**Kick-off: vertical sealing robot for insulating glass**

Window factories on our customer list still fill the edge groove of large double and triple glazing by hand. We want a catalogue machine that does it in their existing upright lines. Plan on 200 a year, at a middle price: cost matters, but a stopped line costs the buyer more.

**Glass**
- Units from 300 x 300 up to 2500 high x 3500 mm long, 12 to 80 mm thick, up to 525 kg.
- Grooves 6 to 24 mm wide and 2 to 15 mm deep, on all four edges, with no hand finishing at corners.

**Output**
- Edge speed 30 m/min on a 12 x 6 mm groove, and the largest such unit sealed without a refill.
- Transport at 40 m/min or more; two shifts a day.

**Sealant**
- Two parts, 10:1 by volume within 5%, taken from a 200 litre drum (bore 571 mm) and a 20 litre pail (bore 280 mm).

**Line and hall**
- Neighbouring machines lean 6 degrees and carry the glass edge at 540 mm, adjustable from 520 to 580. Glass runs right to left.
- Space: 10.5 m long, 3.3 m deep with operator's console, 3.8 m high. At most 4 t, delivered in pieces up to 6 m.
- 400 V three-phase, 13 kW; air at 0.6 MPa; 10 to 40 °C, with glass dust and spilt sealant.

**Safety**
- Emergency stops to ISO 13850. A stop mustn't drop anything, release the glass or leave sealant running.

**Our means**
We weld, paint, machine and assemble in house, and cut and fold sheet. Suppliers cast, forge, mould, extrude, press, grind, cut gears, plate and harden for us, and the usual catalogue drives, pneumatics and controls are a phone call away.

## Design

**What the brief loads onto the machine**

The largest unit weighs 5150 N: 8.75 m² of two 12 mm panes. It stands on its bottom edge, and a 6 degree lean puts at most 5150 x sin 6° = 540 N on the wall. The hard part is keeping four edges open to a nozzle while something holds the glass.

**1. Move the glass, and let the head only climb**

A head that circles a still unit needs a 3.5 m horizontal axis, with thick sealant pumped through hoses that follow it. I let the glass travel instead. A head behind the wall reaches through a 280 mm gap, seals the leading edge going up, the top as the glass moves out, the trailing edge going down and the bottom as the glass returns.

The infeed wall is 3700 mm, so it holds a 3500 mm unit. Two such walls would be shorter overall, but each unit would have to leave before the next is sealed. Three make 11.4 m and miss the space. One long and two 2640 mm sections give 9.29 m, and units that fit one short section can wait on the last.

**2. Carry the panes by their outer edges**

A flat belt would smear the bottom seal. Twin AT10 belts carry moulded TPU half-V blocks, each touching one pane's outer edge. The rear track is fixed; the front one moves for 12 to 80 mm. If the pads were frictionless, the V would push it out with 2575 x 0.75 = 1.93 kN, so Tr16 x 2 screws, which lock themselves, hold it at every post.

A 1.5 kW servo and 20:1 worm reducer give 3000/20 x 0.32 m = 48 m/min and 77 N m, or 1.51 kN at the belt. With friction of 0.2, the heaviest unit drags 1.03 kN underneath and up to 0.77 kN on the strips' side lips: 1.80 kN. That exceeds the rating but not the 130 N m peak (2.55 kN), which leaves at most 1.4 m/s² for starting.

For the wall, an air cushion needs a fan, and the motors' ratings already add up to 13 kW. I use 386 acetal rollers in snap-in holders.

**3. Hold the unit at the gap**

A suction cup grips from the front and travels with the belts. Its carriage has 4.33 m of travel on a 100 mm aluminium box beam. The beam's left end overhangs its last bracket; a 20 kg carriage, L = 1026 mm out, bends it 0.36 mm if only the last two brackets, 470 mm apart, hold it (FL²(L + 470)/3EI).

The cup's cylinder has 100 mm of stroke: 6 mm remain to squeeze the lip on a 12 mm unit, and the retracted cup clears an 80 mm unit by 26 mm. A rod lock then holds it.

Red wheels bridge the gap, 260 mm apart. Units shorter than 520 mm therefore hang partly on the cup.

**4. Turn corners about the nozzle**

The nozzle mouth lies within 3 mm of the turning axis, so a corner needs rotation and almost no correction. The sealant valve's far corner sweeps 133 mm, inside the gap's half-width of 140.

- Lift: 2.62 m on two size 25 rails. The head, estimated at 90 kg, needs 0.88 kN; the belt gives 1.51 kN, limited to 1.8 kN on ten clamped teeth.
- Turn: 10:1 planetary and 4:1 spur gears give 0.92 x 40 x 1.3 = 48 N m and 75 rpm.
- Depth: a ball screw positions the head. A screw alone would fight bowed glass, so an air cylinder with 25 mm of stroke, in series, presses an acetal lip on the rear pane.
- Groove: a sprung acetal shoe, 40 mm wide, covers the 24 mm groove with 8 mm to spare each side. A probe measures depth, and a sliding plate closes corners.

**5. Fix the ratio in steel**

Separate gear pumps would wear apart in filled sealant. One hydraulic cylinder pushes both plungers, 70 and 22 mm across: 70²/22² = 10.1:1. The price is that the ratio can't be adjusted.

- Pressure: 78.5 kN / 4228 mm² = 18.6 MPa, with relief valves at 25.
- Stroke: 4228 mm² x 300 mm = 1.27 litres. The largest unit with a 12 x 6 groove takes 0.86.
- The drum pump makes 55 x 0.6 = 33 MPa, under its valves' 35.

Drum and pail stand behind the last wall, where the follower rams have headroom.

**6. Stop without letting go**

Three stop buttons cut drive torque and dump the air of pumps and drum rams. The lift brake closes, and check valves hold the rams. Head and ejector take air ahead of the dump valve, so the needle is pushed shut and the cup keeps its vacuum. That air must be locked off by hand before work on the head.

**7. Making it at 200 a year**

- **Frames, posts, column:** S235 box section, sawn, jig-drilled, welded and painted. The column's 14 rail seats are milled after welding, because welding pulls it out of true.
- **Plates, panels, covers:** laser-cut, deburred before painting so that their edges can't cut hands, folded where needed. No press tools at this volume.
- **Roller holders (PA6) and V blocks (TPU):** 386 and 354 a machine, over 70,000 of each a year; only these pay for injection moulds. They get draft, even walls and snap barbs or welding feet.
- **Beam and wear strips:** bought as extrusion, then sawn and drilled. The HDPE strips are screwed about every 118 mm, so that they stay flat when 30 K warmer.
- **Head plates:** 6061 aluminium, to keep the lifted mass down. **Sealant path on the head:** stainless, sawn or turned and faced where it seals.
- **Barrels:** S355 tube, bevelled and welded to the manifold. **Glands:** phosphor bronze. **Plungers:** chromed shaft steel.
- **Bought:** servos, reducers, rails, screws, belts, cylinders, the metering unit's valves, pumps, rotary joint and all control modules.

**8. Cables and hoses**

Trays behind the front runners take the leads from the cabinet. Chains serve carriage and lift. The stiff sealant hoses hang in their own loop from a column bracket.

**9. Assembly and service**

1. Weld and paint the bases; fit feet; bolt them together and level.
2. Bolt on wall frames; set the lean with the braces.
3. Snap rollers into panels and screw these on; mount tracks, belts and drives.
4. Build lift and head on the column; grease the O-rings of needle and spindle, and push the valve block on straight. Then bolt the column on.
5. Fit the front covers before the suction beam, which then stands in their way; then metering unit, drum rams, cabinet and console.
6. Connect, home the axes, weigh the ratio, seal trial units.

The nozzle comes off with two screws and returns on dowels. Two clamps release a drum.

**10. Check against the brief**

- Format 2500 x 3500 mm, 12 to 80 mm: met; lift (2.62 m), carriage (4.33 m) and width travel (68 mm) all cover it, though the lip is reset by hand for each thickness. Triple glazing takes a round for each groove: to be tested.
- Short units: missed for heavy ones. At 300 mm long the centre of gravity hangs up to 110 mm past a wheel. The cup's friction carries at most 0.5 x 265 N = 130 N, or 13 kg, and only if it grips at mid-length. A column of cups must replace the single one, since a 300 x 2500 mm unit of two 12 mm panes weighs 45 kg. Cups above a low unit's top edge must stay drawn back and shut, or they hit the nozzle and lose the vacuum. Their number, the beam's bend and the spacer's hold on the rear pane have to be worked out and tested.
- 525 kg: to be tested; the belt drives run above their rating while it moves, so their rms torque over a cycle has to be worked out first.
- Grooves: the 6 mm mouth, 40 mm shoe and 18 mm of probe travel span the range. Corner filling: to be tested.
- 30 m/min on 12 x 6 mm: the axes reach 48; the pressure that 36 ml/s of sealant takes, out of 18.6 MPa, is to be worked out and tested. No refill: met. A 24 x 15 groove empties a stroke in 3.5 m, so it needs refills and runs slower.
- Transport: 48 m/min by gearing; with 525 kg, to be tested.
- Ratio: 10.1:1 by size, 1.2% off where 5% is allowed: met, leaks and trapped air aside; to be confirmed by weighing. Drum and pail: wipers of 573 and 282 mm for bores of 571 and 280, met.
- Glass edge 520 to 580 mm: not shown. At 520 the sleepers stand 45 mm up and the feet's thread starts at 26; the room for nut and washer has to be worked out. 6 degree lean, by the braces, and glass from right to left: met.
- Space: 9.29 x 2.98 x 3.37 m with hoses, 3.41 high at 580, within 10.5 x 3.3 x 3.8: met. Longest piece, the beam with its drive, 5.3 m of 6: met.
- Mass: 3.6 t estimated; to be weighed.
- 13 kW: motor ratings total 13.0 kW at the shaft, but belts and lift take turns; without the lift they are 11.5 kW before losses, so the input is to be worked out, then tested.
- Air at 0.6 MPa: the cylinders' forces are still to be set against their loads; consumption to be tested.
- Two shifts, 10 to 40 °C, dust, spilt sealant: to be tested.
- Stops: laid out as asked; to be tested, with the ISO 13850 assessment. The needle's cylinder pushes with 1.18 kN, which shuts the open 13 mm needle only below 8.9 MPa; the sealant's pressure there has to be worked out.
- Price: not costed.

Weak spots: only its belt holds the lift, and a break would drop the 90 kg head: missed. The lift plate must get a spring-applied catch that grips when the belt goes slack and stops the falling head. Its trigger, its grip and its room beside the guide blocks have to be worked out and tested. The needle's O-ring enters over a steep 59 degree cone, so it goes in greased and may still be cut; that bore must get the 20 degree lead-in that the spindle's has. Some beam rails will need fitting by hand, because hole spacing scatters over 4.6 m, until each beam is drilled to its own rails. The console may tip at about 65 N pushed level at its top edge, an estimate to be tested: a safe stand is missed. Its plinth must be anchored to the hall floor, and then no longer rolls. The brackets, the anchors and their hold in the floor have to be worked out and tested.

To the buyer: the model that follows still lacks the extra cups, the lift's catch and the console's anchors. All three hold up its release, because people could be hurt without them.

design.py (build123d, millimetres) builds the pieces and their assembly, and ends with product, the parts list, where each made piece names the folder of its shop programs. Its other words: bodies: what moves as one, the first standing still; joins: how the copies of a body hold; joints: a tree, each at 0 in the pose drawn; stops: copies that meet at the end of a range; loops: pins that close a linkage; couples: gears, screws, belts and cables; springs: their two ends; cables: drawn only; order: each copy with the way it comes from, and how far; show: about six seconds of the product at work; carries: the load of its use; yearly: how many are made in a year; spec: the ratings, loads, sizes and flows of such a product; turn: leaves its place by turning; drives: what moves each axis; tools: tool points with their payload. Part 1 of 8:

FILE: design.py
"""Vertical sealing robot for insulating glass up to 2500 x 3500 mm.

Three leaning roller walls stand over twin V-block conveyors. A head reaches through the gap
between the first two and fills the unit's edge groove; a suction carriage steadies the glass.
Wall coordinates: x along the line, y into the wall from its face, u up it from the glass edge.
"""

import math
from collections import namedtuple
from contextlib import contextmanager
from itertools import groupby

from build123d import *


X, Y, Z = Vector(1, 0, 0), Vector(0, 1, 0), Vector(0, 0, 1)

# ---------------------------------------------------------------- the line
LEAN, GLASS_EDGE = 6, 540
GLASS_BACK = -14  # the rollers' crowns
UNIT, THINNEST, THICKEST = 36, 12, 80  # glass units: as set, and the range
GROOVE_Y = GLASS_BACK - UNIT / 2
GAP, WALL_JOINT = 280, 20
LONG_WALL, SHORT_WALL = 3700, 2640

# posts, panels and the first rollers of the odd, even and bottom rows count from the section's left end
Section = namedtuple("Section", "name kind left length posts panels pitch first edges centres runner inset", defaults=[100])  # inset: from the right end to the idler
INFEED = Section("Infeed", "Long", GAP / 2, LONG_WALL, (580, 1980, 3380), (420, 1040, 1040, 1200), 300, (190, 340, 190), (50, 3650), 3490, (260, 3660))
MIDDLE = Section("Middle", "Short", -GAP / 2 - SHORT_WALL, SHORT_WALL, (490, 2330), (350, 1100, 1190), 310, (260, 105, 105), (2590,), 2440, (60, 2600))
OUTFEED = MIDDLE._replace(name="Outfeed", left=MIDDLE.left - WALL_JOINT - SHORT_WALL, first=(415, 260, 260), edges=(50,), inset=120)  # its wheels pass the middle section's plates at any width
SECTIONS = (INFEED, MIDDLE, OUTFEED)

# ---------------------------------------------------------------- bases; box sections are (width, height, wall)
BASE_BOX, POST_BOX, FRAME_BOX, TIE_BOX, ARM_BOX = (120, 80, 5), (80, 80, 5), (50, 50, 4), (60, 60, 4), (60, 40, 5)
SLEEPER_Z, SLEEPER_FRONT, SLEEPER_LENGTH, FOOT_INSET = 65, -160, 1560, 45
FOOT_PLATE, FOOT_PLATE_T, FOOT_STUD = (105, 60), 12, (26, 120)  # the thread starts, and is long
RUNNER_Z = SLEEPER_Z + BASE_BOX[1]
RUNNER_TOP = RUNNER_Z + BASE_BOX[1]
RUNNER_YS = (62, 800)
TIE_HOLES, TIE_PLATE = (40, 100), (80, 10)
PAD, PAD_T, SHOE_T, PAD_HOLES = (290, 106), 15, 12, (250, 64)
BEARER_LENGTH = 940
BEARER_TOP = RUNNER_TOP + FRAME_BOX[1]
TRAY, TRAY_COUNTS = (845, 162, 20), {"Long": 4, "Short": 3}  # cable tray behind the front runner
BRACE_TUBE, BRACE_U, BRACE_FOOT_Y = (45, 3, 2100), 1750, 1230
LUG, EYE = (80, 40, 20), (40, 22, 100)  # base, pin height, thickness; across, wide, long
BRACE_PLUG = [(38.8, 30), (45, 15)]

# ---------------------------------------------------------------- walls
PANEL_T, PANEL_SEAM, PANEL_SCREW, PANEL_SCREW_INSET, PANEL_SCREW_PITCH = 4, 2, 4, 15, 280
TIERS = {"lower": (40, 1565), "upper": (1565, 2480)}
RAIL_US = (120, 545, 1000, 1565, 2030, 2450)
RAIL_BACK = PANEL_T + FRAME_BOX[0]
POST_TOP, STILE_INSET = RAIL_US[-1] + FRAME_BOX[1] / 2, 120
STILE_FOOT = RAIL_US[0] - FRAME_BOX[1] / 2
BOTTOM_ROWS, ODD_ROWS, EVEN_ROWS = (70, 170, 270), (780, 1430, 2360), (470, 1080, 1850)
EDGE_ROWS = (620, 930, 1260, 1640, 2105)
ROLLER_D, ROLLER_W, ROLLER_PIN = 64, 14, (6, 20)
ROLLER_DEPTH = GLASS_BACK + ROLLER_D / 2
HOLDER, HOLDER_WALL, HOLDER_BARB = (72, 21, 26), 2.8, 0.7  # behind the flange: length, width, depth
HOLDER_FLANGE, HOLDER_LOBE, HOLDER_FLANGE_T = (82, 28), (28, 42), 2.5
GLASS_SENSORS = {INFEED: ((265, 220), (3490, 220)), MIDDLE: ((265, 220),), OUTFEED: ((265, 220),)}
GAUGE_WINDOW = (3627, 350)  # in the infeed wall

# ---------------------------------------------------------------- conveyors
PULLEY_TEETH, BELT_PITCH, PULLEY_D, BELT_W, BELT_T, BELT_TOOTH = 32, 10, 100, 25, 2, 2.5
PULLEY_MM_PER_DEGREE = PULLEY_TEETH * BELT_PITCH / 360
PULLEY_U = -70
BLOCK_PITCH, BLOCK_LENGTH, BLOCK_H, BLOCK_REACH, BLOCK_CONTACT = 100, 45, 22, 18, 13
BLOCK_WALL, BLOCK_CROWN, BLOCK_FOOT, BLOCK_RELIEF = 4, 70, 10, 1.5
REAR_TRACK, FRONT_TRACK = GLASS_BACK + BLOCK_CONTACT, GLASS_BACK - UNIT - BLOCK_CONTACT
TRACK_BOX, TRACK_ENDS, WEAR_T, WEAR_LIP = (30, 80, 4), (60, 70), 5, 4
WEAR_SCREW_PITCH = 120  # close enough for the strip to stay flat when it is 30 K warmer
TRACK_U = PULLEY_U + PULLEY_D / 2 - BELT_TOOTH - WEAR_T - TRACK_BOX[1] / 2
TRACK_SIDE = TRACK_BOX[0] // 2
PLATE_T, END_PLATE, IDLER_PLATE_IN = 10, (85, 170, 96), 140  # beyond the pulley, toward the track, high; the idler plate ends short of the last stay
IDLER_SLOT, TENSION_LUG, TENSION_REACH, JACK_SCREW = (27, 13), (20, 20, 20), 40, 60
PULLEY_HUB_D, HUB_HOLE, REDUCER_RING, BEARING_PLATE_T = 40, 46, (120, 20), 15
SHAFT_D, KEY, KEY_SEAT = 25, (8, 7), 4
PULLEY_TO_REDUCER = 45  # from the belt's middle to the reducer's face
STAY, STAY_US, STAY_HOLES, STAY_SINK = (60, 30), (-165, 35), [(x, u) for x in (-16, 16) for u in (-155, 22)], 14
ARM_U, ARM_FRONT = -215, -140
WIDTH_RAIL, WIDTH_RAIL_Y, WIDTH_BLOCK_Y = 160, -138, -48
SADDLE, SADDLE_SCREWS, SADDLE_SINK = (70, 60, 20), (-26, 26), 6
RISER_W, RISER_TOP = 80, -30
WIDTH_SCREW = (75, -188)  # beside the post, and up
WIDTH_SUPPORT_Y = RAIL_BACK + PLATE_T
LINK_TEETH, LINK_D, LINK_W, LINK_T, LINK_Y, LINK_ROWS = 20, 31, 10, 1, 35, (6, -6)  # T5, in two rows
LINK_HALF = LINK_ROWS[0] + LINK_W / 2 + 1.5  # to the outside of the pulley's flange
LINK_IDLER, LINK_SLOT = (30, 42, 13), (5, 32)  # diameter, beside and above the screw; its slot takes up 9 of belt
GAP_WHEEL, GAP_WHEEL_AT = [(70, 20), (70, 12, 52)], (115, -29)
GAP_WHEEL_BORE = [(12.1, 24.7), (20, 7.3)]
STRIP_Y, STRIP_US, STRIP_LIP, SHEET_T, SHEET_R = -110, (-117, -20), 30, 1.5, 2
STRIP_SPANS = {"Long": (2, 1700), "Short": (1, 2355)}  # the long strip is in two lengths
STRIP_START = 95

# ---------------------------------------------------------------- covers: floor y and z of the sheet's middle
COVER_PROFILE = [(-156, 432), (-210, 410), (-210, 192), (-175, 168), (-175, 101)]
COVERS = {"Infeed cover": (2230, 1545, (2330, 3720)), "Middle cover": (-2690, 1340, (-2600, -1720)), "Outfeed cover": (-5275, 2460, (-5200, -4040, -2890))}
COVER_R = 3.5
COVER_BRACKET, COVER_SCREW_ZS = (50, 8, 390), (270, 365)
TROUGH_X, TROUGH_LENGTH, TROUGH_T = 255, 2015, 2
TROUGH_COVER_PROFILE = [(-448, 428), (-470, 400), (-470, 222), (-444, 178), (-358, 178)]
TROUGH_PROFILE, TROUGH_SCREW_ZS = [(-436, 180), (-330, 180), (-330, 300)], (245, 285)
TROUGH_COVER_SCREWS = [(x, -368) for x in (100, 700, 1315, 1915)]

# ---------------------------------------------------------------- suction beam and carriage
BEAM_XS, BEAM_SIDE, BEAM_WALL, BEAM_FRONT, BEAM_TOP = (-2520, 2300), 100, 8, -310, -65
BEAM_Y, BEAM_U = BEAM_FRONT + BEAM_SIDE / 2, BEAM_TOP - BEAM_SIDE / 2
BEAM_PULLEYS, BEAM_LAP = (-2600, 2390), 100
BEAM_BELT_Y = BEAM_FRONT - PLATE_T + PULLEY_TO_REDUCER
BEAM_BRACKETS, BEAM_BRACKET_T, BEAM_PAD_HOLES = (-1250, -780, 480, 1350, 1920), 15, (70, 60)
BEAM_RAIL, BEAM_RAIL_X, TOP_RAIL_Y, FRONT_RAIL_U = 4600, -2410, -226, -112
CARRIAGE_X, CARRIAGE_W, CARRIAGE_BLOCKS = 880, 206, (-60, 60)
DECK_T, DECK_SINK, DECK_BACK, APRON_T, APRON_US = 12, 6, -198, 10, (-140, 50)
HOOD_YS, HOOD_US, HOOD_R, HOOD_SKIRT, HOOD_STEP_Y = (-525, -205), (-50, 132), 80, 15, -330
HOOD_SCREW_US, HOOD_GAUGE = (-35, 35), (-460, 63)
CUP_D, CUP_U, CUP_CYLINDER_Y, CUP_POSTS = 100, 92, -215, [(x, y) for x in (-20, 20) for y in (-320, -235)]
CUP_STEM, CUP_OVERTRAVEL = [(24, 58)], 6  # the stroke that is left to squeeze the lip on the thinnest unit
CUP_LOCK, CUP_REGULATOR, CUP_REGULATOR_AT = (18, 18, 36), (36, 40, 30), (-45, 12)
CUP_STEM_BORE = [(8, 16), (6.8, 26), (12, 16)]
BELT_BLOCK, BELT_BLOCK_HOLES, CLAMP_PLATE_T = (100, 50, 40), (70, 38), 8  # one for each end of a belt, ten teeth
BELT_ENDS = (-BELT_BLOCK[0] / 2, BELT_BLOCK[0] / 2)
CLAMP_HOLES = [(end + a, b) for end in BELT_ENDS for a, b in ((i * BELT_BLOCK_HOLES[0] / 2, j * BELT_BLOCK_HOLES[1] / 2) for i in (-1, 1) for j in (-1, 1))]
BEAM_SWITCH_XS, BEAM_SWITCH_U, SWITCH_GAP, SWITCH_TAIL = (-2334, 2114), -81, 1, 25  # the apron covers each 45 before the buffer
CHAIN, CHAIN_END_T = (60, 35, 25), 6  # cable chain: wide, high, link pitch
TROUGH_CHAIN_Y, TROUGH_CHAIN_R, TROUGH_CHAIN_XS = -408, 75, (290, 1880)

# ---------------------------------------------------------------- column and lift
COLUMN_BOX, COLUMN_X, COLUMN_FRONT, COLUMN_FOOT = (80, 250, 8), -270, 400, -177
LIFT_RAIL, LIFT_RAIL_YS, LIFT_BLOCK_US = 2920, (425, 565), (-45, 100)
RAIL_SEAT, SEAT_HOLES, SEAT_STOCK, SEAT_SHOULDER = (400, (-15, 20), 10), 7, 15, 3  # in lengths that the mill reaches
COLUMN_BACK, COLUMN_FACE, COLUMN_TOP = COLUMN_FRONT + COLUMN_BOX[1], COLUMN_X + COLUMN_BOX[0] / 2, COLUMN_FOOT + LIFT_RAIL
LIFT_PULLEYS, CHEEK_W, CHEEK_LAP, CHEEK_TOP = (-235, 2800), 100, 120, 2880
LIFT_BELT_Y = COLUMN_BACK + PLATE_T - PULLEY_TO_REDUCER
COLUMN_TIES, TIE_FLANGE, TIE_FLANGE_HOLES = (850, 1655, 2400), (70, 160), (-58, 58)
COLUMN_SHOE, COLUMN_SHOE_HOLES, COLUMN_SHOE_Y = (120, 400), (70, 360), 488
LIFT_PLATE_T, LIFT_PLATE_YS, LIFT_PLATE_US = 15, (125, 740), (-115, 135)
LIFT_CHAIN_X, LIFT_CHAIN_Y, LIFT_CHAIN_U, LIFT_CHAIN_RUNS = -360, 417.5, -80, (2578, 60)  # the bend's height; fixed and moving run
SWITCH_TAB, SWITCH_US = (45, 24, 28), (-128, 2658)  # long, wide, to the switch; each trips 40 before the buffer
LIFT_CLAMP_U, LIFT_SINKS = -5, {5: 5.5, 6: 6.5}  # where the belt's ends meet; counterbores in the lift plate
LEAD_Y, LEAD_STRAP, LEAD_STRAP_US = 470, (80, 16, 12, 68), (300, 900, 1700, 2400)  # the head's leads on the column's left
HOSE_BRACKET, HOSE_CLAMP, HOSE_XS = (300, (510, 590), 1300), (130, 40, 44, 110), (-520, -560)  # its reach, depth and height

# ---------------------------------------------------------------- head
REACH_RAIL, REACH_RAIL_Y, REACH_RAIL_US = 580, 129, (-35, 45)
SLIDE_BLOCK_YS, CARRIER_BLOCK_Y = (235, 400), 545
SLIDE_T, SLIDE_YS, SLIDE_US = 12, (185, 470), (-85, 85)
CARRIER_YS, CARRIER_US = (509, 597), (20, 112)
REACH_SWITCHES = [(460, 100), (692, 100)]  # the nut carrier covers each 6 or more before the buffer
REACH_SCREW, PRESS_AT = (-92, 104), (-92, 45)
HOUSING, HOUSING_Y, HOUSING_NOSE = 100, 262, 50  # square bar; its front face; beyond the axis
HOUSING_FOOT_HOLES, HOUSING_FACE_HOLES = (60, 36), 76
SPINDLE_BEARING, PRESS_FIT = (35, 72, 17), 0.02  # 7207
FACE_PLATE_D, FACE_PLATE_T, FACE_Y, FACE_SCREW_PCD, LEAD_HOLE = 240, 12, 150, 72, (35, 13.5)
SPIGOT, SPIGOT_GROOVE = 25, (21.6, 4, 2.5)  # it enters the valve block, and seals in its bore
SEAL_LEAD_IN = (20, 2, 0.5)  # ISO 3601-2, at that bore's mouth: degrees, deep, radius of both edges
SPINDLE = [(SPIGOT - 0.04, 12), (30, FACE_PLATE_T), (90, 12), (40, 54), (35, 134), (35, 23)]
SPINDLE_BORE, SPINDLE_Y = [(17.5, 222), (20, 25)], FACE_Y - SPINDLE[0][1]
SWIVEL_GAP, SWIVEL_BUSH = 2, (11, 13)  # its body floats on rubber bushes: their outside and flange
SPINDLE_KEY = (10, 8, 26, 5)  # wide, high, long, seat depth
MODULE, GEAR_TEETH, PINION_TEETH, BACKLASH = 2, 100, 25, 0.15
GEAR_BLANK, GEAR_Y = [(MODULE * (GEAR_TEETH + 2), 20), (45, 14)], 228
PINION_BLANK, PINION_Y = [(MODULE * (PINION_TEETH + 2), 24)], 226
PINION_U, HOME_FLAG_U = MODULE * (GEAR_TEETH + PINION_TEETH) / 2, 72
GUARD_YS, GUARD_US, GUARD_SCREW_US = (216, HOUSING_Y), (94, PINION_U + 38), (104, 132)
EDGE_SENSOR = (39, 150)  # it looks at the glass past the face plate, and finds the top edge 150 ahead of the nozzle
VALVE_BLOCK_XS, VALVE_BLOCK, VALVE_BORE_Y, VALVE_SEAT_X = (-74, 25), 65, 117, -23.5
VALVE_SCREWS, PASSAGE, NEEDLE_BORE, VALVE_SEAT = [(x, u) for x in (-14, 16) for u in (-18, 18)], 8.5, 13, 6.5
VALVE_LIFT, ROD_POCKET = 9, (20, 18)  # the needle seats 1 before its cylinder's end
NEEDLE = [(10, 14), (NEEDLE_BORE - 0.04, 18), (8, 17), (8, 0.75, 5.5)]
NEEDLE_GROOVE, NEEDLE_FLATS = (9.6, 28, 2.5), (7, 35, 8)  # diameter or across, from, wide
Coil = namedtuple("Coil", "wire outer coils free fitted")
ARM_X, ARM_BAR, ARM_BORE, ARM_RECESS = -34, (25, 40), 10.5, (16, 1.5)
ARM_SCREWS, ARM_DOWELS, DOWEL = [(ARM_X, -14), (ARM_X, 14)], [(ARM_X - 8, -8), (ARM_X - 8, 8)], (4.01, 12)  # dowels 4 m6; it goes together one way only
NOZZLE_XS, NOZZLE_BAR, NOZZLE_MOUTH = (ARM_X - ARM_BAR[0] / 2, -14), 40, 6
SPOUT, SPOUT_XS = 8, (-24, -2.5)
SHOE, SHOE_CROWN, SHOE_FLOAT = (12, 36, 40), 1.5, 2  # thick, along the edge, across the glass; it works 2 in, and has 2 either way
SHOE_SCREWS, SHOE_SPRINGS = [(-13, -11), (13, 11)], [(-13, 11), (13, -11)]  # across the glass, and along the edge
SHOE_SCREW, SHOE_SPRING, SHOE_POCKET = (9, 3.5, 5, 8), Coil(0.8, 8, 6, 20, 14), 2  # head, its height, shoulder, its length; 19 to 32 N together
LIP, LIP_X, LIP_EDGE = (12, 18), 9, 2  # the button that rides the rear pane
LIP_T, LIP_W, LIP_BASE, LIP_SLOT = 3, 36, 38, 20  # three pairs of holes in the arm set it 6 to 56 behind the mouth
LIP_US, LIP_HOLE_YS = (-9, 9), (24, 44, 64)
PROBE_U, PROBE_RAIL, PROBE_RAIL_X, PROBE_X, PROBE_REACH, PROBE_TRAVEL = 58, 160, -80, -18, 15, 18
POT_AT, POT_SPACER = (35, 88), 25
PROBE_ARM, PROBE_FLATS, PROBE_FOOT_T, PROBE_HEEL, PROBE_BLADE_T = [(14, 141), (8, 12)], (12, 20, 10), 12, -38, 3
PROBE_SPRING, SPRING_POST, SPRING_GUIDE = Coil(1.1, 10, 20, 68, 48), 14, 20  # 18 to 34 N
CORNER_AT, CORNER_PLATE_T, CORNER_PLATE_U = (5, 118, -52), 3, -23  # its cylinder's front face
CORNER_ROOT_YS, CORNER_LEG_XS, CORNER_TIP_Y = (40, 76), (-55, -3), -58
MIXER_TUBE, MIXER_BORE, MIXER_ELEMENT = [(24, 17), (28, 266), (24, 17)], 16, 20.7
MIXER_WASHER, MIXER_FLATS, MIXING_BLOCK = (29, 24.3, 2), (24, 245, 18), (50, 50, 90)
RUN_OUTS = {8: (8.5, 3), 24: (25, 2)}  # counterbores that take the end of a thread at a shoulder

# ---------------------------------------------------------------- sealant supply
METER_AT, METER_LEG, METER_PLATE, METER_RODS = (-790, 800), 260, (380, 260, 25), (320, 190)
METER_BEARERS, METER_LEG_Y, METER_SPACER, TIE_ROD = 280, 45, (35, 6, 835), 910
METER_GUARD_Z, METER_GUARD_SCREWS = 240, (100, 60)  # its lower edge; from the middle, in front and at the sides
MANIFOLD_XS, MANIFOLD, SENSOR_XS = (-115, 205), (140, 70), (-86, 176)
MANIFOLD_SCREWS, GALLERY = [(x, y) for x in SENSOR_XS for y in (-56, 56)], 14
COAXIAL_VALVE, PURGE_PORT, VENT_DROP = (50, (16, 65)), (31, 30), 8
Doser = namedtuple("Doser", "name x plunger barrel wall seal screw circle count")  # 70 and 22 across: 10 to 1 by volume
DOSERS = (Doser("Base", 0, 70, 120, 22, 80, 8, 99, 6), Doser("Catalyst", 112, 22, 65, 20, 30, 6, 48, 4))
O_RING_RECESS, SEAL_PLAY = (2.7, 1.5), 0.5  # wide and deep, for a cord of 2; along the rod seal
BARREL_LENGTH, GLAND_H, SEAL_H, PLUNGER_LENGTH, PLUNGER_DIP = 340, 30, 8, 380, 25
BARREL_BEVEL = (10, 18)  # deep and high, for the weld to the manifold
NECK, PLUNGER_FLOAT = (4, 9.7, 5), 1.5  # deep, below the plunger's top, wide; each plunger follows its own gland
KEEPER_T, KEEPER_SPACER, KEEPER_SCREWS = 4, 10, [(-44, 36), (65, 28)]
HOSES = (29, 14)  # outside; their bores are 19 and 8
HYDRAULICS_AT, HYDRAULICS_FEET = (-1725, 640), (450, 520)
Drum = namedtuple("Drum", "name x bore height span stroke level motor")
DRUMS = (Drum("Drum", -3650, 571, 880, 380, 900, 760, 220), Drum("Pail", -4520, 280, 380, 230, 400, 290, 150))  # 200 and 20 litres
DRUM_Y, DRUM_BASE_T, YOKE_T, FOLLOWER_T, WIPER_T, WIPER_RING_T, FOLLOWER_LOW = 1290, 12, 20, 15, 8, 5, 25
WIPER_SQUEEZE, BLEED_X, CHIME = 2, 65, (8, 12)  # the drum's bottom hoop stands out, and is high
FOLLOWER_PORTS = {"return": (-BLEED_X, 0), "blow": (0, BLEED_X)}
DRUM_CLAMP, DRUM_CLAMP_NOSE, DRUM_CLAMP_HOLES, DRUM_CLAMP_SINK = (60, 25, 25), 6, (16, 44), 10
RAM_POST, RAM_POST_AT = 1120, (-425, 305)  # on the drum's base, beside the pail
RAM_VALVE, RAM_VALVE_ZS, RAM_STOP, RAM_STOP_Z = (60, 80, 50), (700, 870), (70, 70, 60), 1040

# ---------------------------------------------------------------- cabinet
CABINET, CABINET_AT, CABINET_T, CABINET_LID_T = (900, 400, 1400), (2800, 420), 2, 4
CABINET_FEET, CABINET_DOOR, CABINET_RETURN = (700, 300), 20, 30
CABINET_SLOT, SLOT_X, ENTRY_Y, ENTRY_T, MAINS_X = (480, 24), -45, 145, 12, 255  # cable entries in the floor
BACKPLATE, BACKPLATE_HOLES, BACKPLATE_BOSS = (820, 1300, 4), (760, 1240), 20
MODULES = {  # width, height, depth; places on the back plate
    "Large servo drive": ((85, 160, 175), [(-300 + 105 * k, 440) for k in range(5)]),
    "Small servo drive": ((50, 160, 150), [(-300 + 70 * k, 130) for k in range(5)]),
    "Inverter": ((110, 200, 160), [(280, 440)]),
    "Motion controller": ((180, 110, 80), [(130, 130)]),
    "Input output module": ((110, 110, 70), [(300, 130)]),
    "Power supply": ((60, 125, 115), [(-300, -180)]),
    "Safety relay": ((45, 100, 115), [(-200, -180)]),
    "Contactor": ((55, 90, 110), [(-100, -180), (-20, -180)]),
    "Feed breaker": ((54, 85, 75), [(100, -180)]),
    "Drive breaker": ((54, 85, 75), [(170, -180)]),
    "Branch breaker": ((36, 85, 75), [(235, -180), (285, -180)]),
    "Terminal strip": ((640, 50, 45), [(0, -480)]),
    "Wiring duct": ((740, 40, 60), [(0, 285), (0, -25), (0, -340)]),
}
CABINET_FAN, CABINET_VENT_ZS, MAIN_SWITCH_Z, REAR_STOP_Z = 150, (250, 1200), 900, 850
EARTH_X, COLUMN_EARTH_U, CABINET_EARTH = 750, 150, (300, 250)  # studs: along each section, up the column, in cabinet and door

# ---------------------------------------------------------------- console
CONSOLE_X, PLINTH_W, PLINTH_T = 1037, 480, 3
PLINTH_PROFILE = [(-1195, 0), (-1195, 20), (-810, 113), (-810, 58)]
BALLAST, BALLAST_AT = (70, 20), [(-1125, 0), (-1053, 0), (-981, 0), (-1051, 1), (-979, 1)]  # y and layer; 100 N on the stop button leave the console standing
CASTOR_AT, CASTOR_H, CASTOR_D = (200, -840), 70, 50
PEDESTAL_W, PEDESTAL_T, PEDESTAL_CAP_T = 145, 3, 5
PEDESTAL_FRONT, PEDESTAL_BACK = [(-1000, 67), (-948, 283), (-1062, 807)], [(-835, 107), (-988, 822)]
PIVOT, PIVOT_LUG, PIVOT_SPAN = (-1022, 848), (26, 10), 76
PIVOT_LOCK, DOUBLER, GROMMET_HOLE = 17, (480, 96, 5), 40
BEZEL, BEZEL_WINDOW, CONSOLE_AT, CONSOLE_TILT = (525, 470, 30), (392, 338), (-974, 1110), 32
CONSOLE_BOX, CONSOLE_T, CONSOLE_PANEL, CONSOLE_PANEL_HOLES = (495, 420, 138), 2, (420, 365, 3), (406, 352)
SCREEN, SCREEN_AT, SCREEN_CUTOUT, SCREEN_HOLES = (272, 212), (-38, 8), (236, 176), (254, 194)
BUTTON_ROW, BUTTON_COLUMN = -138, 166
BUTTONS = {
    "Key switch": [(-168, BUTTON_ROW)],
    "Green button": [(-100 + 68 * k, BUTTON_ROW) for k in range(4)],
    "Emergency stop": [(BUTTON_COLUMN, BUTTON_ROW)],
    "Selector switch": [(BUTTON_COLUMN, -80 + 55 * k) for k in range(4)],
    "Alarm lamp": [(BUTTON_COLUMN, 140)],
}
FOOT_SWITCH_AT = (700, -700)

# ---------------------------------------------------------------- catalogue sizes
THREAD_PITCH = {4: 0.7, 5: 0.8, 6: 1, 8: 1.25, 10: 1.5, 12: 1.75, 16: 2, 20: 2.5, 24: 1.5}
PORT_PITCH = 1.5
CLEAR = {4: 4.5, 5: 5.5, 6: 6.6, 8: 9, 10: 11, 12: 13.5, 16: 17.5, 20: 22}
CAP_HEADS = {4: (7, 3), 5: (8.5, 4), 6: (10, 5), 8: (13, 6), 10: (16, 8), 12: (18, 10), 16: (24, 14)}  # head, key
SUNK_KEYS = {4: 2.5, 5: 3, 6: 4, 8: 5}
RIVET_NUTS, RIVET_HEAD, CLINCH_NUTS = {6: (9, 12), 8: (11, 15)}, 1.5, {4: (5.4, 7.9), 5: (6.4, 8.7)}  # hole and length; hole and body
Hinge = namedtuple("Hinge", "length knuckles barrel leaf reach stop")
CABINET_HINGE, CONSOLE_HINGE = Hinge(160, 3, 12, 3, 16, 110), Hinge(400, 19, 8, 1.5, 20, None)
LOCK_DEPTH, LOCK_TONGUE, LOCK_SQUARE = 22.2, (45, 18, 3), 8
Guide = namedtuple("Guide", "width height screw head sink top gap wide long steel pitch_along pitch_across deep")
GUIDE_15 = Guide(15, 15, 4, 7.5, 5.3, 28, 4.3, 34, 61.4, 39.4, 26, 26, 6)
GUIDE_20 = Guide(20, 17.5, 5, 9.5, 8.5, 30, 4.6, 44, 77.5, 50.5, 36, 32, 7)
GUIDE_25 = Guide(23, 22, 6, 11, 9, 40, 5.5, 48, 84, 58, 35, 35, 9)
RAIL_PITCH, RAIL_END, BUFFER_H = 60, 20, 6
Servo = namedtuple("Servo", "flange thick length pilot shaft stub circle screw key")
SERVO_130, SERVO_60 = Servo(130, 12, 185, 110, 22, 55, 145, 8, 6), Servo(60, 8, 115, 50, 14, 30, 70, 5, 5)
SERVOS = {"Large": SERVO_130, "Lift": SERVO_130._replace(length=235), "Carriage": SERVO_130._replace(length=135), "Small": SERVO_60}
WORM_CASE, WORM_CENTRES, WORM_FLANGE, WORM_SLEEVE, WORM_PCD, WORM_RATIO = (144, 102, 72, 103), 63, 112, 112, 95, 20  # size 63
PLANET_LENGTH, PLANET_PILOT, PLANET_PCD, PLANET_SHAFT, PLANET_RATIO = 80, 40, 52, (14, 36), 10  # size 60
FLANGE_UNIT, FLANGE_UNIT_EAR = (175, 100, 144, 51), 15  # UCFL208: long, wide, bolts, high
BALL_SCREW, BALL_NUT, BALL_NUT_PCD = (16, 5), (28, 50, 48, 10), 38  # 16 x 5; body, length, flange, its thickness
WIDTH_LEAD, SUPPORT_T, LANTERN = 2, 25, 60  # Tr16 x 2 locks itself against the wedge of the V blocks
Ram = namedtuple("Ram", "wide high bore rod stroke cap piston tip")
PRESS_RAM, VALVE_RAM = Ram(45, 45, 32, 12, 25, 12, 10, 16.5), Ram(65.5, 65.5, 50, 16, 10, 15, 15, 8)
CUP_RAM, CORNER_RAM = Ram(112, 48, 32, 16, 100, 20, 20, 8), Ram(64, 33, 16, 8, 50, 14, 12, 5)
OIL_RAM, PROBE_POT = Ram(130, 130, 100, 56, 300, 60, 50, 70), Ram(20, 18, 12, 5, PROBE_TRAVEL, 20, 10, 5)
PRESS_HOLES, VALVE_HOLES, VALVE_SINK, CORNER_HOLES, OIL_HOLES, TOOL_PLATE_T = 34, 46.5, 6, (50, 22), 144, 10

# ---------------------------------------------------------------- materials and finishes
STEEL, SHEET, SHAFT_STEEL, STAINLESS, ALUMINIUM = "mild steel S235", "steel DC01", "steel C45", "stainless steel 304", "aluminium 6061-T6"
GREY, BLUE, DARK, WHITE = "#d9dad6 paint", "#1468c8 paint", "#3c3c3f paint", "#f2f2f0 paint"
ZINC, BRIGHT, SILVER, BLACK = "zinc steel", "bright steel", "aluminium", "black plastic"

# ---------------------------------------------------------------- sizes that follow
SIN, COS = math.sin(math.radians(LEAN)), math.cos(math.radians(LEAN))
FLOOR, WALL = Location(), Location((0, 0, GLASS_EDGE), (-LEAN, 0, 0))
POST_Y = RAIL_BACK + POST_BOX[0] / 2
FRONT_SIDE, REAR_SIDE = FRONT_TRACK - TRACK_SIDE, REAR_TRACK + TRACK_SIDE
DECK_U, APRON_Y = BEAM_TOP + GUIDE_20.top, BEAM_FRONT - GUIDE_20.top
CUP_OUT = CUP_RAM.stroke - CUP_OVERTRAVEL
SEAT_FACE = COLUMN_FACE + RAIL_SEAT[2]
LIFT_PLATE_X = SEAT_FACE + GUIDE_25.top
REACH_RAIL_X = LIFT_PLATE_X + LIFT_PLATE_T
SLIDE_X = REACH_RAIL_X + GUIDE_15.top
HOUSING_X = SLIDE_X + SLIDE_T
SHAFT_REAR = PULLEY_TO_REDUCER + (WORM_CASE[3] + WORM_SLEEVE) / 2 - 1  # from the belt's middle
PULLEY_SHAFT = [(32, 4), (SHAFT_D - 0.02, SHAFT_REAR + BELT_W / 2)]
CONVEYOR_SHAFT = [(SHAFT_D - 0.04, 123.5), (32, THINNEST + 2 * BLOCK_CONTACT - BELT_W), PULLEY_SHAFT[1]]
PULLEY_KEY, FEATHER_KEY = 140, 110


def to_floor(y, u):
    """Floor y and z of a point of the wall."""
    return y * COS + u * SIN, GLASS_EDGE - y * SIN + u * COS


def u_at(y, z):
    """How far up the wall a line at depth y meets the height z."""
    return (z - GLASS_EDGE + y * SIN) / COS


# ================================================================ features
def grid(a, b):
    return [(i * a / 2, j * b / 2) for i in (-1, 1) for j in (-1, 1)]


def circle_of(d, count=4, start=45):
    return [(d / 2 * math.cos(t), d / 2 * math.sin(t)) for t in (math.radians(start + 360 * k / count) for k in range(count))]


def spread(first, last, count):
    return [first + (last - first) * k / (count - 1) for k in range(count)]


def on_x(x, points, at=(0, 0)):
    return [(x, at[0] + a, at[1] + b) for a, b in points]


def on_y(y, points, at=(0, 0)):
    return [(at[0] + a, y, at[1] + b) for a, b in points]


def on_z(z, points, at=(0, 0)):
    return [(at[0] + a, at[1] + b, z) for a, b in points]


def facing(point, way=Z, x=None):
    """A place whose z points along way."""
    return Location(Plane(Vector(point), x_dir=x or (Y if abs(way.X) > 0.9 else X), z_dir=way))


def slab(xs, ys, zs, mode=Mode.ADD):
    """A block between two x, two y and two z; a single number is a width about the middle."""
    spans = [sorted(s) if isinstance(s, tuple) else (-s / 2, s / 2) for s in (xs, ys, zs)]
    with Locations(tuple(s[0] for s in spans)):
        Box(*(s[1] - s[0] for s in spans), align=Align.MIN, mode=mode)


def pegs(d, points, way, length, mode=Mode.ADD):
    with Locations(*[facing(p, way) for p in points]):
        Cylinder(d / 2, length, align=(Align.CENTER, Align.CENTER, Align.MIN), mode=mode)


def disc(d, z0, z1, mode=Mode.ADD):
    pegs(d, [(0, 0, z0)], Z, z1 - z0, mode)


Hole = namedtuple("Hole", "kind d at way depth")
HOLES = []  # the hole table of the piece that is being built, for its drilling jig


def holes(d, points, way, depth, kind="plain", bore=None):
    """A hole at a thread's own diameter is that thread."""
    pegs(bore or d, points, way, depth, Mode.SUBTRACT)
    HOLES.extend(Hole(kind, d, Vector(p), way, depth) for p in points)


def cones(d, points, way, depth):
    with Locations(*[facing(p, way) for p in points]):
        Cone(d / 2, 0, depth, align=(Align.CENTER, Align.CENTER, Align.MIN), mode=Mode.SUBTRACT)


def blind(d, points, way, depth):
    """Drilled holes that end in the drill's point."""
    holes(d, points, way, depth, "blind")
    cones(d, [Vector(p) + way * depth for p in points], way, 0.3 * d)


def flat_bottomed(d, points, way, depth):
    """Counterbores, spring pockets and recesses for O-rings."""
    holes(d, points, way, depth, "flat")


def counterbores(d, points, way, depth, head):
    """Holes for cap screws whose heads lie head deep."""
    holes(CLEAR[d], points, way, depth)
    flat_bottomed(CAP_HEADS[d][0] + 1, points, way, head)


def taps(d, points, way, depth, port=False):
    """Blind threads, drilled two pitches deeper; a port for sealant has the fine thread of ISO 9974."""
    pitch = PORT_PITCH if port else THREAD_PITCH[d]
    core, deep = d - pitch, depth + 2 * pitch
    holes(d, points, way, depth, "port" if port else "tap")
    pegs(core, points, way, deep, Mode.SUBTRACT)
    cones(core, [Vector(p) + way * deep for p in points], way, 0.3 * core)


def run_out(d, at, way):
    blind(RUN_OUTS[d][0], [at], way, RUN_OUTS[d][1])


def sinks(d, points, way, depth):
    """Countersunk holes for ISO 10642 screws."""
    holes(d, points, way, depth, "sink", CLEAR[d])
    cones(2.24 * d, points, way, 1.12 * d)


def rivet_seats(d, points, way, depth):
    """Countersunk holes for the rivet nuts of thread d."""
    hole = RIVET_NUTS[d][0]
    holes(hole, points, way, depth, "seat")
    cones(hole + 2 * RIVET_HEAD, points, way, hole / 2 + RIVET_HEAD)


def seal_lead_in(d, at, way):
    """A cone with rounded edges, which eases an O-ring into the bore d."""
    angle, depth, radius = SEAL_LEAD_IN
    r, mouth = d / 2, d / 2 + depth * math.tan(math.radians(angle))
    edges = [(mouth, 0), (r, depth)]
    with BuildSketch(Plane(at, x_dir=X, z_dir=X.cross(way))) as half:
        Polygon((0, -1), (mouth + 1, -1), (mouth + 1, 0), *edges, (r, depth + 1), (0, depth + 1), align=None)
        fillet([half.vertices().sort_by_distance(p)[0] for p in edges], radius)
    revolve(half.sketch, Axis(at, way), mode=Mode.SUBTRACT)


def prism(outline, plane, length, radius=0, mode=Mode.ADD):
    with BuildSketch(plane) as profile:
        Polygon(*outline, align=None)
        if radius:
            fillet(profile.vertices(), radius)
    extrude(profile.sketch, amount=length, dir=plane.z_dir, mode=mode)


def plate(spans, plane, thickness, radius=4, mode=Mode.ADD):
    """A rectangle with round corners, drawn on plane."""
    (a0, a1), (b0, b1) = [s if isinstance(s, tuple) else (-s / 2, s / 2) for s in spans]
    prism([(a0, b0), (a1, b0), (a1, b1), (a0, b1)], plane, thickness, radius, mode)


def oblong(length, width, plane, thickness, turn=0, mode=Mode.ADD):
    with BuildSketch(plane) as profile:
        SlotOverall(length, width, rotation=turn)
    extrude(profile.sketch, amount=thickness, dir=plane.z_dir, mode=mode)


def box_tube(section, plane, length):
    w, h, wall = section
    with BuildSketch(plane) as profile:
        RectangleRounded(w, h, 1.5 * wall)
        RectangleRounded(w - 2 * wall, h - 2 * wall, 0.5 * wall, mode=Mode.SUBTRACT)
    extrude(profile.sketch, amount=length, dir=plane.z_dir)


def across(y=0, x=0, z=0):
    """The x-z plane at y; what is drawn on it grows toward -y."""
    return Plane((x, y, z), x_dir=X, z_dir=-Y)


def sideways(x=0):
    return Plane.YZ.offset(x)


def level(z=0):
    return Plane.XY.offset(z)


def folded(points, plane, length, t=SHEET_T, r=SHEET_R, lies=0):
    """Sheet bent along the line through points, with inside radius r; it lies to the left (1), to the right (-1) or astride."""
    line = [Vector(p) for p in points]
    normals = [Z.cross(b - a).normalized() for a, b in zip(line, line[1:])]
    mitres = [normals[0], *((a + b) / (1 + a.dot(b)) for a, b in zip(normals, normals[1:])), normals[-1]]
    sides = {side: [p + m * ((side + lies) * t / 2) for p, m in zip(line, mitres)] for side in (1, -1)}
    with BuildSketch(plane) as profile:
        Polygon(*sides[1][::-1], *sides[-1], align=None)
        for k in range(1, len(line) - 1):
            inside = 1 if normals[k - 1].cross(normals[k]).Z > 0 else -1
            for side, radius in ((inside, r), (-inside, r + t)):
                fillet(profile.vertices().sort_by_distance(sides[side][k])[0], radius)
    extrude(profile.sketch, amount=length, dir=plane.z_dir)


def tray(w, h, depth, t=SHEET_T, r=SHEET_R):
    """A face on z = 0 with four flanges folded toward -z."""
    for span, other, way in ((w, h, X), (h, w, Y)):
        edge, length = (span - t) / 2, other - 2 * (r + t) - 1
        normal = way.cross(Z)
        folded([(-edge, -depth), (-edge, -t / 2), (edge, -t / 2), (edge, -depth)], Plane(normal * (-length / 2), x_dir=way, z_dir=normal), length, t, r)


def contour(rows, edge=0.5, inside=False):
    """Radius and z along rows of (diameter, length[, diameter at the end]); outer corners are chamfered."""
    points, z, out = [], 0, -1 if inside else 1
    for k, (d, length, *taper) in enumerate(rows):
        r0, r1 = d / 2, (taper[0] if taper else d) / 2
        before = rows[k - 1][2 if len(rows[k - 1]) > 2 else 0] / 2 if k else r0 - out * 9
        after = rows[k + 1][0] / 2 if k + 1 < len(rows) else r1 - out * 9
        broken = [edge and not taper and out * (r - other) > edge and length > 2 * edge for r, other in ((r0, before), (r1, after))]
        points += [(r0 - out * edge, z), (r0, z + edge)] if broken[0] else [(r0, z)]
        z += length
        points += [(r1, z - edge), (r1 - out * edge, z)] if broken[1] else [(r1, z)]
    return [p for k, p in enumerate(points) if not k or p != points[k - 1]]


def length_of(rows):
    return sum(row[1] for row in rows)


def turned(rows, bore=None, edge=0.5):
    """A piece of revolution about z, from z = 0."""
    inner = contour(bore, edge, True) if bore else [(0, 0), (0, length_of(rows))]
    with BuildSketch(Plane.XZ) as half:
        Polygon(*contour(rows, edge), *inner[::-1], align=None)
    revolve(half.sketch, Axis.Z)


def ring_grooves(grooves, outside):
    for d, start, width in grooves:
        with BuildSketch(level(start)) as groove:
            Circle(outside / 2 + 1)
            Circle(d / 2, mode=Mode.SUBTRACT)
        extrude(groove.sketch, amount=width, mode=Mode.SUBTRACT)


def spanner_flats(flats, start, width):
    for side in (-1, 1):
        slab((side * flats / 2, side * flats), 2 * flats, (start, start + width), Mode.SUBTRACT)


def keyseat(d, width, depth, z0, length):
    """A closed seat for a parallel key, on the +x side of a shaft."""
    oblong(length, width, Plane((d / 2 - depth, 0, z0 + length / 2), x_dir=Z, z_dir=X), depth + 1, mode=Mode.SUBTRACT)


def keyed_bore(d, width, reach, z0, z1):
    disc(d, z0, z1, Mode.SUBTRACT)
    slab((0, reach), width, (z0, z1), Mode.SUBTRACT)


def cut_teeth(teeth, width):
    """Cuts 20 degree involute gaps into a blank; a tooth stays on +x."""
    pitch_r, angle = MODULE * teeth / 2, math.radians(20)
    base_r, root_r, tip_r = pitch_r * math.cos(angle), pitch_r - 1.25 * MODULE, pitch_r + MODULE + 0.3

    def flank(r, side):
        roll = math.acos(min(base_r / r, 1))
        half = (math.pi * MODULE + 2 * BACKLASH) / (4 * pitch_r) + math.tan(roll) - roll - math.tan(angle) + angle
        return r * math.cos(half), side * r * math.sin(half)

    radii = spread(max(base_r, root_r + 0.3), tip_r, 3)
    with BuildSketch() as gap:
        with BuildLine():
            for side in (-1, 1):
                ThreePointArc(*[flank(r, side) for r in radii])
            Polyline(flank(radii[0], -1), flank(root_r, -1), flank(root_r, 1), flank(radii[0], 1))
            Line(flank(tip_r, -1), flank(tip_r, 1))
        make_face()
    extrude([Rot(0, 0, 360 * (k + 0.5) / teeth) * gap.face() for k in range(teeth)], amount=width, dir=Z, mode=Mode.SUBTRACT)


# ================================================================ standard parts
def socket(key, top, depth):
    with BuildSketch(level(top - depth)) as hexagon:
        RegularPolygon(key / 2, 6, major_radius=False)
    extrude(hexagon.sketch, amount=depth, mode=Mode.SUBTRACT)


def hexagon(flats, z0, z1):
    with BuildSketch(level(z0)) as profile:
        RegularPolygon(flats / 2, 6, major_radius=False)
    extrude(profile.sketch, amount=z1 - z0)


def cap_screw(d, length):
    head, key = CAP_HEADS[d]
    with BuildPart() as part:
        disc(d, -length, 0)
        disc(head, 0, d)
        socket(key, d, d / 2)
    return part.part


def sunk_screw(d, length):
    with BuildPart() as part:
        disc(d, -length, 0)
        Cone(d / 2, 1.12 * d, 0.62 * d, align=(Align.CENTER, Align.CENTER, Align.MAX))
        socket(SUNK_KEYS[d], 0, 0.44 * d)
    return part.part


def button_screw(d, length):
    with BuildPart() as part:
        disc(d, -length, 0)
        Cone(0.88 * d, 0.45 * d, 0.55 * d, align=(Align.CENTER, Align.CENTER, Align.MIN))
        socket(SUNK_KEYS[d], 0.55 * d, 0.35 * d)
    return part.part


def ring(outside, inside, height):
    with BuildPart() as part:
        disc(outside, 0, height)
        disc(inside, 0, height, Mode.SUBTRACT)
    return part.part


def nut(d, flats, height):
    with BuildPart() as part:
        hexagon(flats, 0, height)
        disc(d, 0, height, Mode.SUBTRACT)
    return part.part

def rivet_nut(d):
    hole, length = RIVET_NUTS[d]
    with BuildPart() as part:
        disc(hole, -length, 0)  # the collar that setting folds up behind the wall is left out
        Cone(hole / 2, hole / 2 + RIVET_HEAD, RIVET_HEAD, align=(Align.CENTER, Align.CENTER, Align.MAX))
        disc(d, -length, 0, Mode.SUBTRACT)
    return part.part


def clinch_nut(d):
    shank, body = CLINCH_NUTS[d]
    with BuildPart() as part:
        disc(body, 0, 2)
        disc(shank, -0.9, 0)
        disc(d, -0.9, 2, Mode.SUBTRACT)
    return part.part


def o_ring(bore, cord):
    with BuildPart() as part:
        Torus((bore + cord) / 2, cord / 2)
    return part.part


def parallel_key(width, height, length):
    with BuildPart() as part:
        oblong(length, width, Plane((0, 0, length / 2), x_dir=Z, z_dir=X), height)
    return part.part


def make_button_screw_m4x8():
    return button_screw(4, 8)


def make_button_screw_m5x8():
    return button_screw(5, 8)


def make_button_screw_m6x10():
    return button_screw(6, 10)


def make_button_screw_m6x45():
    return button_screw(6, 45)


def make_cap_screw_m4x10():
    return cap_screw(4, 10)


def make_cap_screw_m4x16():
    return cap_screw(4, 16)


def make_cap_screw_m4x30():
    return cap_screw(4, 30)


def make_cap_screw_m4x50():
    return cap_screw(4, 50)


def make_cap_screw_m5x12():
    return cap_screw(5, 12)


def make_cap_screw_m5x16():
    return cap_screw(5, 16)


def make_cap_screw_m5x20():
    return cap_screw(5, 20)


def make_cap_screw_m5x35():
    return cap_screw(5, 35)


def make_cap_screw_m5x55():
    return cap_screw(5, 55)


def make_cap_screw_m5x100():
    return cap_screw(5, 100)


def make_cap_screw_m6x16():
    return cap_screw(6, 16)


def make_cap_screw_m6x30():
    return cap_screw(6, 30)


def make_cap_screw_m6x45():
    return cap_screw(6, 45)


def make_cap_screw_m6x60():
    return cap_screw(6, 60)


def make_cap_screw_m6x75():
    return cap_screw(6, 75)


def make_cap_screw_m6x150():
    return cap_screw(6, 150)


def make_cap_screw_m8x20():
    return cap_screw(8, 20)


def make_cap_screw_m8x25():
    return cap_screw(8, 25)


def make_cap_screw_m8x45():
    return cap_screw(8, 45)


def make_cap_screw_m10x25():
    return cap_screw(10, 25)


def make_cap_screw_m10x80():
    return cap_screw(10, 80)


def make_cap_screw_m12x25():
    return cap_screw(12, 25)


def make_cap_screw_m12x30():
    return cap_screw(12, 30)


def make_cap_screw_m12x50():
    return cap_screw(12, 50)


def make_cap_screw_m16x45():
    return cap_screw(16, 45)


def make_countersunk_screw_m4x10():
    return sunk_screw(4, 10)


def make_countersunk_screw_m5x20():
    return sunk_screw(5, 20)


def make_countersunk_screw_m6x20():
    return sunk_screw(6, 20)


def make_countersunk_screw_m8x25():
    return sunk_screw(8, 25)


def make_countersunk_screw_m8x45():
    return sunk_screw(8, 45)


def make_nut_m20():
    return nut(20, 30, 18)


def make_thin_nut_m8():
    return nut(8, 13, 4)


def make_rivet_nut_m6():
    return rivet_nut(6)


def make_rivet_nut_m8():
    return rivet_nut(8)


def make_clinch_nut_m4():
    return clinch_nut(4)


def make_clinch_nut_m5():
    return clinch_nut(5)


def make_washer_m20():
    return ring(37, 21, 3)


def make_washer_m12():
    return ring(24, 13, 2.5)


def make_strip_spacer():
    return ring(12, 6.4, FRONT_SIDE - STRIP_Y)


def make_potentiometer_spacer():
    return ring(7, 4.3, POT_SPACER)


def make_spring_guide():
    return ring(7, 4.3, SPRING_GUIDE)


def make_shaft_washer():
    return ring(36, 8.4, 3)


def make_small_shaft_washer():
    return ring(20, 5.3, 2)


def make_pulley_key():
    return parallel_key(*KEY, PULLEY_KEY)


def make_feather_key():
    return parallel_key(*KEY, FEATHER_KEY)


def make_gear_key():
    return parallel_key(*SPINDLE_KEY[:3])


def make_earth_nut():
    with BuildPart() as part:
        hexagon(10, 0, 5.2)
        disc(9.4, 0, 7)
        disc(6, 0, 7, Mode.SUBTRACT)
    return part.part


def make_roller_pin():
    with BuildPart() as part:
        disc(ROLLER_PIN[0], 0, ROLLER_PIN[1])
    return part.part


def make_levelling_foot():
    with BuildPart() as part:
        turned([(90, 6), (90, 8, 34), (20, sum(FOOT_STUD) - 14)], edge=0)
        hexagon(24, 14, FOOT_STUD[0])
    return part.part


def make_eye_bolt():
    with BuildPart() as part:
        disc(20, 0, EYE[2])
        pegs(EYE[0], [(-EYE[1] / 2, 0, 0)], X, EYE[1])
        holes(16.3, [(-EYE[1] / 2, 0, 0)], X, EYE[1])
    return part.part


def make_shoulder_screw():
    with BuildPart() as part:
        disc(18, 0, 8)
        disc(12, -25, 0)
        disc(10, -35, -25)
        socket(6, 8, 4)
    return part.part


def set_screw(d, length, depth):
    with BuildPart() as part:
        disc(d, -length, 0)
        socket(d / 2, 0, depth)
    return part.part


def make_jack_screw():
    return set_screw(8, JACK_SCREW, 4.6)


# ================================================================ linear guides
def rail_holes(length):
    return [RAIL_END + RAIL_PITCH * k for k in range(round((length - 2 * RAIL_END) / RAIL_PITCH) + 1)]


def rail_screws(length, every):
    """The holes that take a screw: both end holes, and each every-th between."""
    found = rail_holes(length)
    return [*found[:-1:every], found[-1]]


def rail_section(g, play):
    w, waist, h = g.width / 2 + play, 0.36 * g.width + play, g.height
    half = [(w, 0), (w, 0.45 * h), (waist, 0.58 * h), (waist, 0.68 * h), (w, 0.8 * h), (w, h + play)]
    return half + [(-a, b) for a, b in half[::-1]]


def profile_rail(g, length):
    spots = [(x, 0, g.height) for x in rail_holes(length)]
    with BuildPart() as part:
        prism(rail_section(g, 0), sideways(), length)
        holes(g.screw + 1, spots, -Z, g.height)
        holes(g.head, spots, -Z, g.sink)
    return part.part


def block_holes(g):
    return grid(g.pitch_along, g.pitch_across)


def guide_block(g):
    with BuildPart() as part:
        slab(g.steel, g.wide, (g.gap, g.top))
        slab(g.long, g.wide - 2, (g.gap, g.top - 1))  # end caps with wipers
        prism(rail_section(g, 0.04), sideways(-g.long / 2), g.long, mode=Mode.SUBTRACT)
        holes(g.screw, on_z(g.top, block_holes(g)), -Z, g.deep)
    return part.part


def guide(size, grams, g=None):
    threads = female(g.screw, on_z(g.top, block_holes(g)), -Z, g.deep) if g else []
    return bought(f"profile rail and carriage {size}, standard, rail cut to length", "ground steel", grams, threads, "bearing steel")


def rail_buffer(g, d):
    """Its spigot fills the counterbore of the rail's end hole."""
    with BuildPart() as part:
        disc(d, 0, BUFFER_H)
        disc(g.head - 0.1, -g.sink, 0)
        disc(g.screw + 0.3, -g.sink, BUFFER_H, Mode.SUBTRACT)
    return part.part


def make_width_rail():
    return profile_rail(GUIDE_20, WIDTH_RAIL)


def make_beam_rail():
    return profile_rail(GUIDE_20, BEAM_RAIL)


def make_lift_rail():
    return profile_rail(GUIDE_25, LIFT_RAIL)


def make_reach_rail():
    return profile_rail(GUIDE_15, REACH_RAIL)


def make_probe_rail():
    return profile_rail(GUIDE_15, PROBE_RAIL)


def make_guide_block_15():
    return guide_block(GUIDE_15)


def make_guide_block_20():
    return guide_block(GUIDE_20)


def make_guide_block_25():
    return guide_block(GUIDE_25)


def make_rail_buffer_15():
    return rail_buffer(GUIDE_15, 20)


def make_rail_buffer_20():
    return rail_buffer(GUIDE_20, 30)


def make_rail_buffer_25():
    return rail_buffer(GUIDE_25, 30)


# ================================================================ servo motors and reducers
def cut_rectangle(width, height, corner):
    a, b = width / 2, height / 2
    half = [(a, b - corner), (a - corner, b), (corner - a, b), (-a, b - corner)]
    return half + [(-x, -y) for x, y in half]


def cut_square(side, corner):
    return cut_rectangle(side, side, corner)


def servo_plugs(s):
    """Power and encoder sockets, on the +x side."""
    return [(s.flange * 0.62, 0, -s.length * k) for k in (0.62, 0.88)]


def servo_case(s):
    """The flange's face is z = 0, the shaft points up."""
    with BuildPart() as part:
        prism(cut_square(s.flange, 0.05 * s.flange), level(-s.thick), s.thick)
        prism(cut_square(s.flange, 0.29 * s.flange), level(-0.76 * s.length), 0.76 * s.length)
        plate((0.68 * s.flange, 0.68 * s.flange), level(-s.length), s.length, 0.12 * s.flange)  # encoder cap
        for z in (-0.62 * s.length, -s.thick - 9):  # seams of the end shields
            with BuildSketch(level(z)) as seam:
                Rectangle(s.flange + 2, s.flange + 2)
                Polygon(*cut_square(s.flange - 2, 0.29 * s.flange - 0.6), align=None, mode=Mode.SUBTRACT)
            extrude(seam.sketch, amount=1.5, mode=Mode.SUBTRACT)
        pegs(0.07 * s.flange, on_z(-0.76 * s.length, circle_of(0.92 * s.flange, 4, 25)), -Z, 3)  # tie screws
        disc(s.pilot, 0, 3)
        pegs(0.2 * s.flange, servo_plugs(s), -X, 0.3 * s.flange)
        holes(CLEAR[s.screw], on_z(0, circle_of(s.circle)), -Z, s.thick)
        disc(0.5 * s.flange + 0.6, -0.6 * s.length - 0.1, -s.thick - 4.9, Mode.SUBTRACT)
        disc(s.shaft + 0.06, -0.7 * s.length - 0.1, 3, Mode.SUBTRACT)
    return part.part


def servo_rotor(s):
    with BuildPart() as part:
        disc(s.shaft, -0.7 * s.length, s.stub)
        disc(0.5 * s.flange, -0.6 * s.length, -s.thick - 5)
        slab((0, s.shaft / 2 + 0.4 * s.key), s.key, (8, s.stub - 3))
    return part.part


def servo_socket(s, z0, z1):
    keyed_bore(s.shaft, s.key, s.shaft / 2 + 0.45 * s.key, z0, z1)


LARGE_SERVO = "AC servo motor 130, 1.5 kW, 4.8 N m, 3000 rpm, 400 V, absolute encoder"
LIFT_SERVO = LARGE_SERVO + ", spring brake 24 V"
CARRIAGE_SERVO = "AC servo motor 130, 1 kW, 3.2 N m, 3000 rpm, 400 V, absolute encoder"
SMALL_SERVO = "AC servo motor 60, 400 W, 1.3 N m, 3000 rpm, 230 V, absolute encoder"
WORM_REDUCER = "worm gearbox reducer size 63, 20:1, hollow shaft 25, servo flange 130"
PLANETARY = "planetary reducer size 60, 10:1, 50 N m"
WORM_MOUNT, WORM_FLANGE_HOLES = circle_of(WORM_PCD), circle_of(WORM_PCD, 8)
WORM_INPUT = on_x(WORM_FLANGE, circle_of(SERVO_130.circle), (-WORM_CENTRES, 0))
PLANET_MOUNT, PLANET_INPUT = on_z(0, circle_of(PLANET_PCD)), on_z(-PLANET_LENGTH, circle_of(SERVO_60.circle))


def make_large_servo_case():
    return servo_case(SERVO_130)


def make_large_servo_rotor():
    return servo_rotor(SERVO_130)


def make_lift_servo_case():
    return servo_case(SERVOS["Lift"])


def make_lift_servo_rotor():
    return servo_rotor(SERVOS["Lift"])


def make_carriage_servo_case():
    return servo_case(SERVOS["Carriage"])


def make_carriage_servo_rotor():
    return servo_rotor(SERVOS["Carriage"])


def make_small_servo_case():
    return servo_case(SERVO_60)


def make_small_servo_rotor():
    return servo_rotor(SERVO_60)


def make_worm_reducer_case():
    """The output turns about z; the worm lies along x below it."""
    length, below, above, width = WORM_CASE
    with BuildPart() as part:
        plate((length, (-below, above)), level(-width / 2), width, 8)
        for z in (-width / 2, width / 2 - 8):
            plate((length - 14, (7 - below, above - 7)), level(z), 8, 5, Mode.SUBTRACT)
        for x in (-length / 2, length / 2 - 5):
            plate(((-15, above - 12), width - 24), sideways(x), 5, 5, Mode.SUBTRACT)  # pockets between the ribs
        disc(WORM_PCD + 17, -width / 2, width / 2)
        for way in (Z, -Z):
            holes(64, [way * (width / 2)], -way, 4)
            holes(8, on_z(way.Z * width / 2, WORM_FLANGE_HOLES), -way, 16)
        pegs(76, [(0, -WORM_CENTRES, 0)], X, WORM_FLANGE)
        plate(((-WORM_CENTRES - 65, -WORM_CENTRES + 65), 130), sideways(WORM_FLANGE - 15), 15, 8)
        holes(8, WORM_INPUT, -X, 15)
        holes(SERVO_130.pilot + 0.05, [(WORM_FLANGE, -WORM_CENTRES, 0)], -X, 4)
        disc(104, -20.1, 20.1, Mode.SUBTRACT)
        disc(40.06, -width / 2, width / 2, Mode.SUBTRACT)
        holes(24.06, [(-60.1, -WORM_CENTRES, 0)], X, 170)
        holes(36.06, [(45.9, -WORM_CENTRES, 0)], X, 59.2)
        holes(30, [(WORM_FLANGE, -WORM_CENTRES, 0)], -X, 10)
    return part.part


def make_worm_wheel():
    with BuildPart() as part:
        disc(40, -WORM_SLEEVE / 2, WORM_SLEEVE / 2)
        disc(100, -20, 20)
        keyed_bore(SHAFT_D, KEY[0], SHAFT_D / 2 + 3.3, -WORM_SLEEVE / 2, WORM_SLEEVE / 2)
    return part.part


def make_worm():
    """Drawn as the motor is: its flange is z = 0."""
    with BuildPart() as part:
        disc(36, 7, 66)
        disc(24, 66, WORM_FLANGE + 60)
        servo_socket(SERVO_130, 7, SERVO_130.stub)
    return part.part
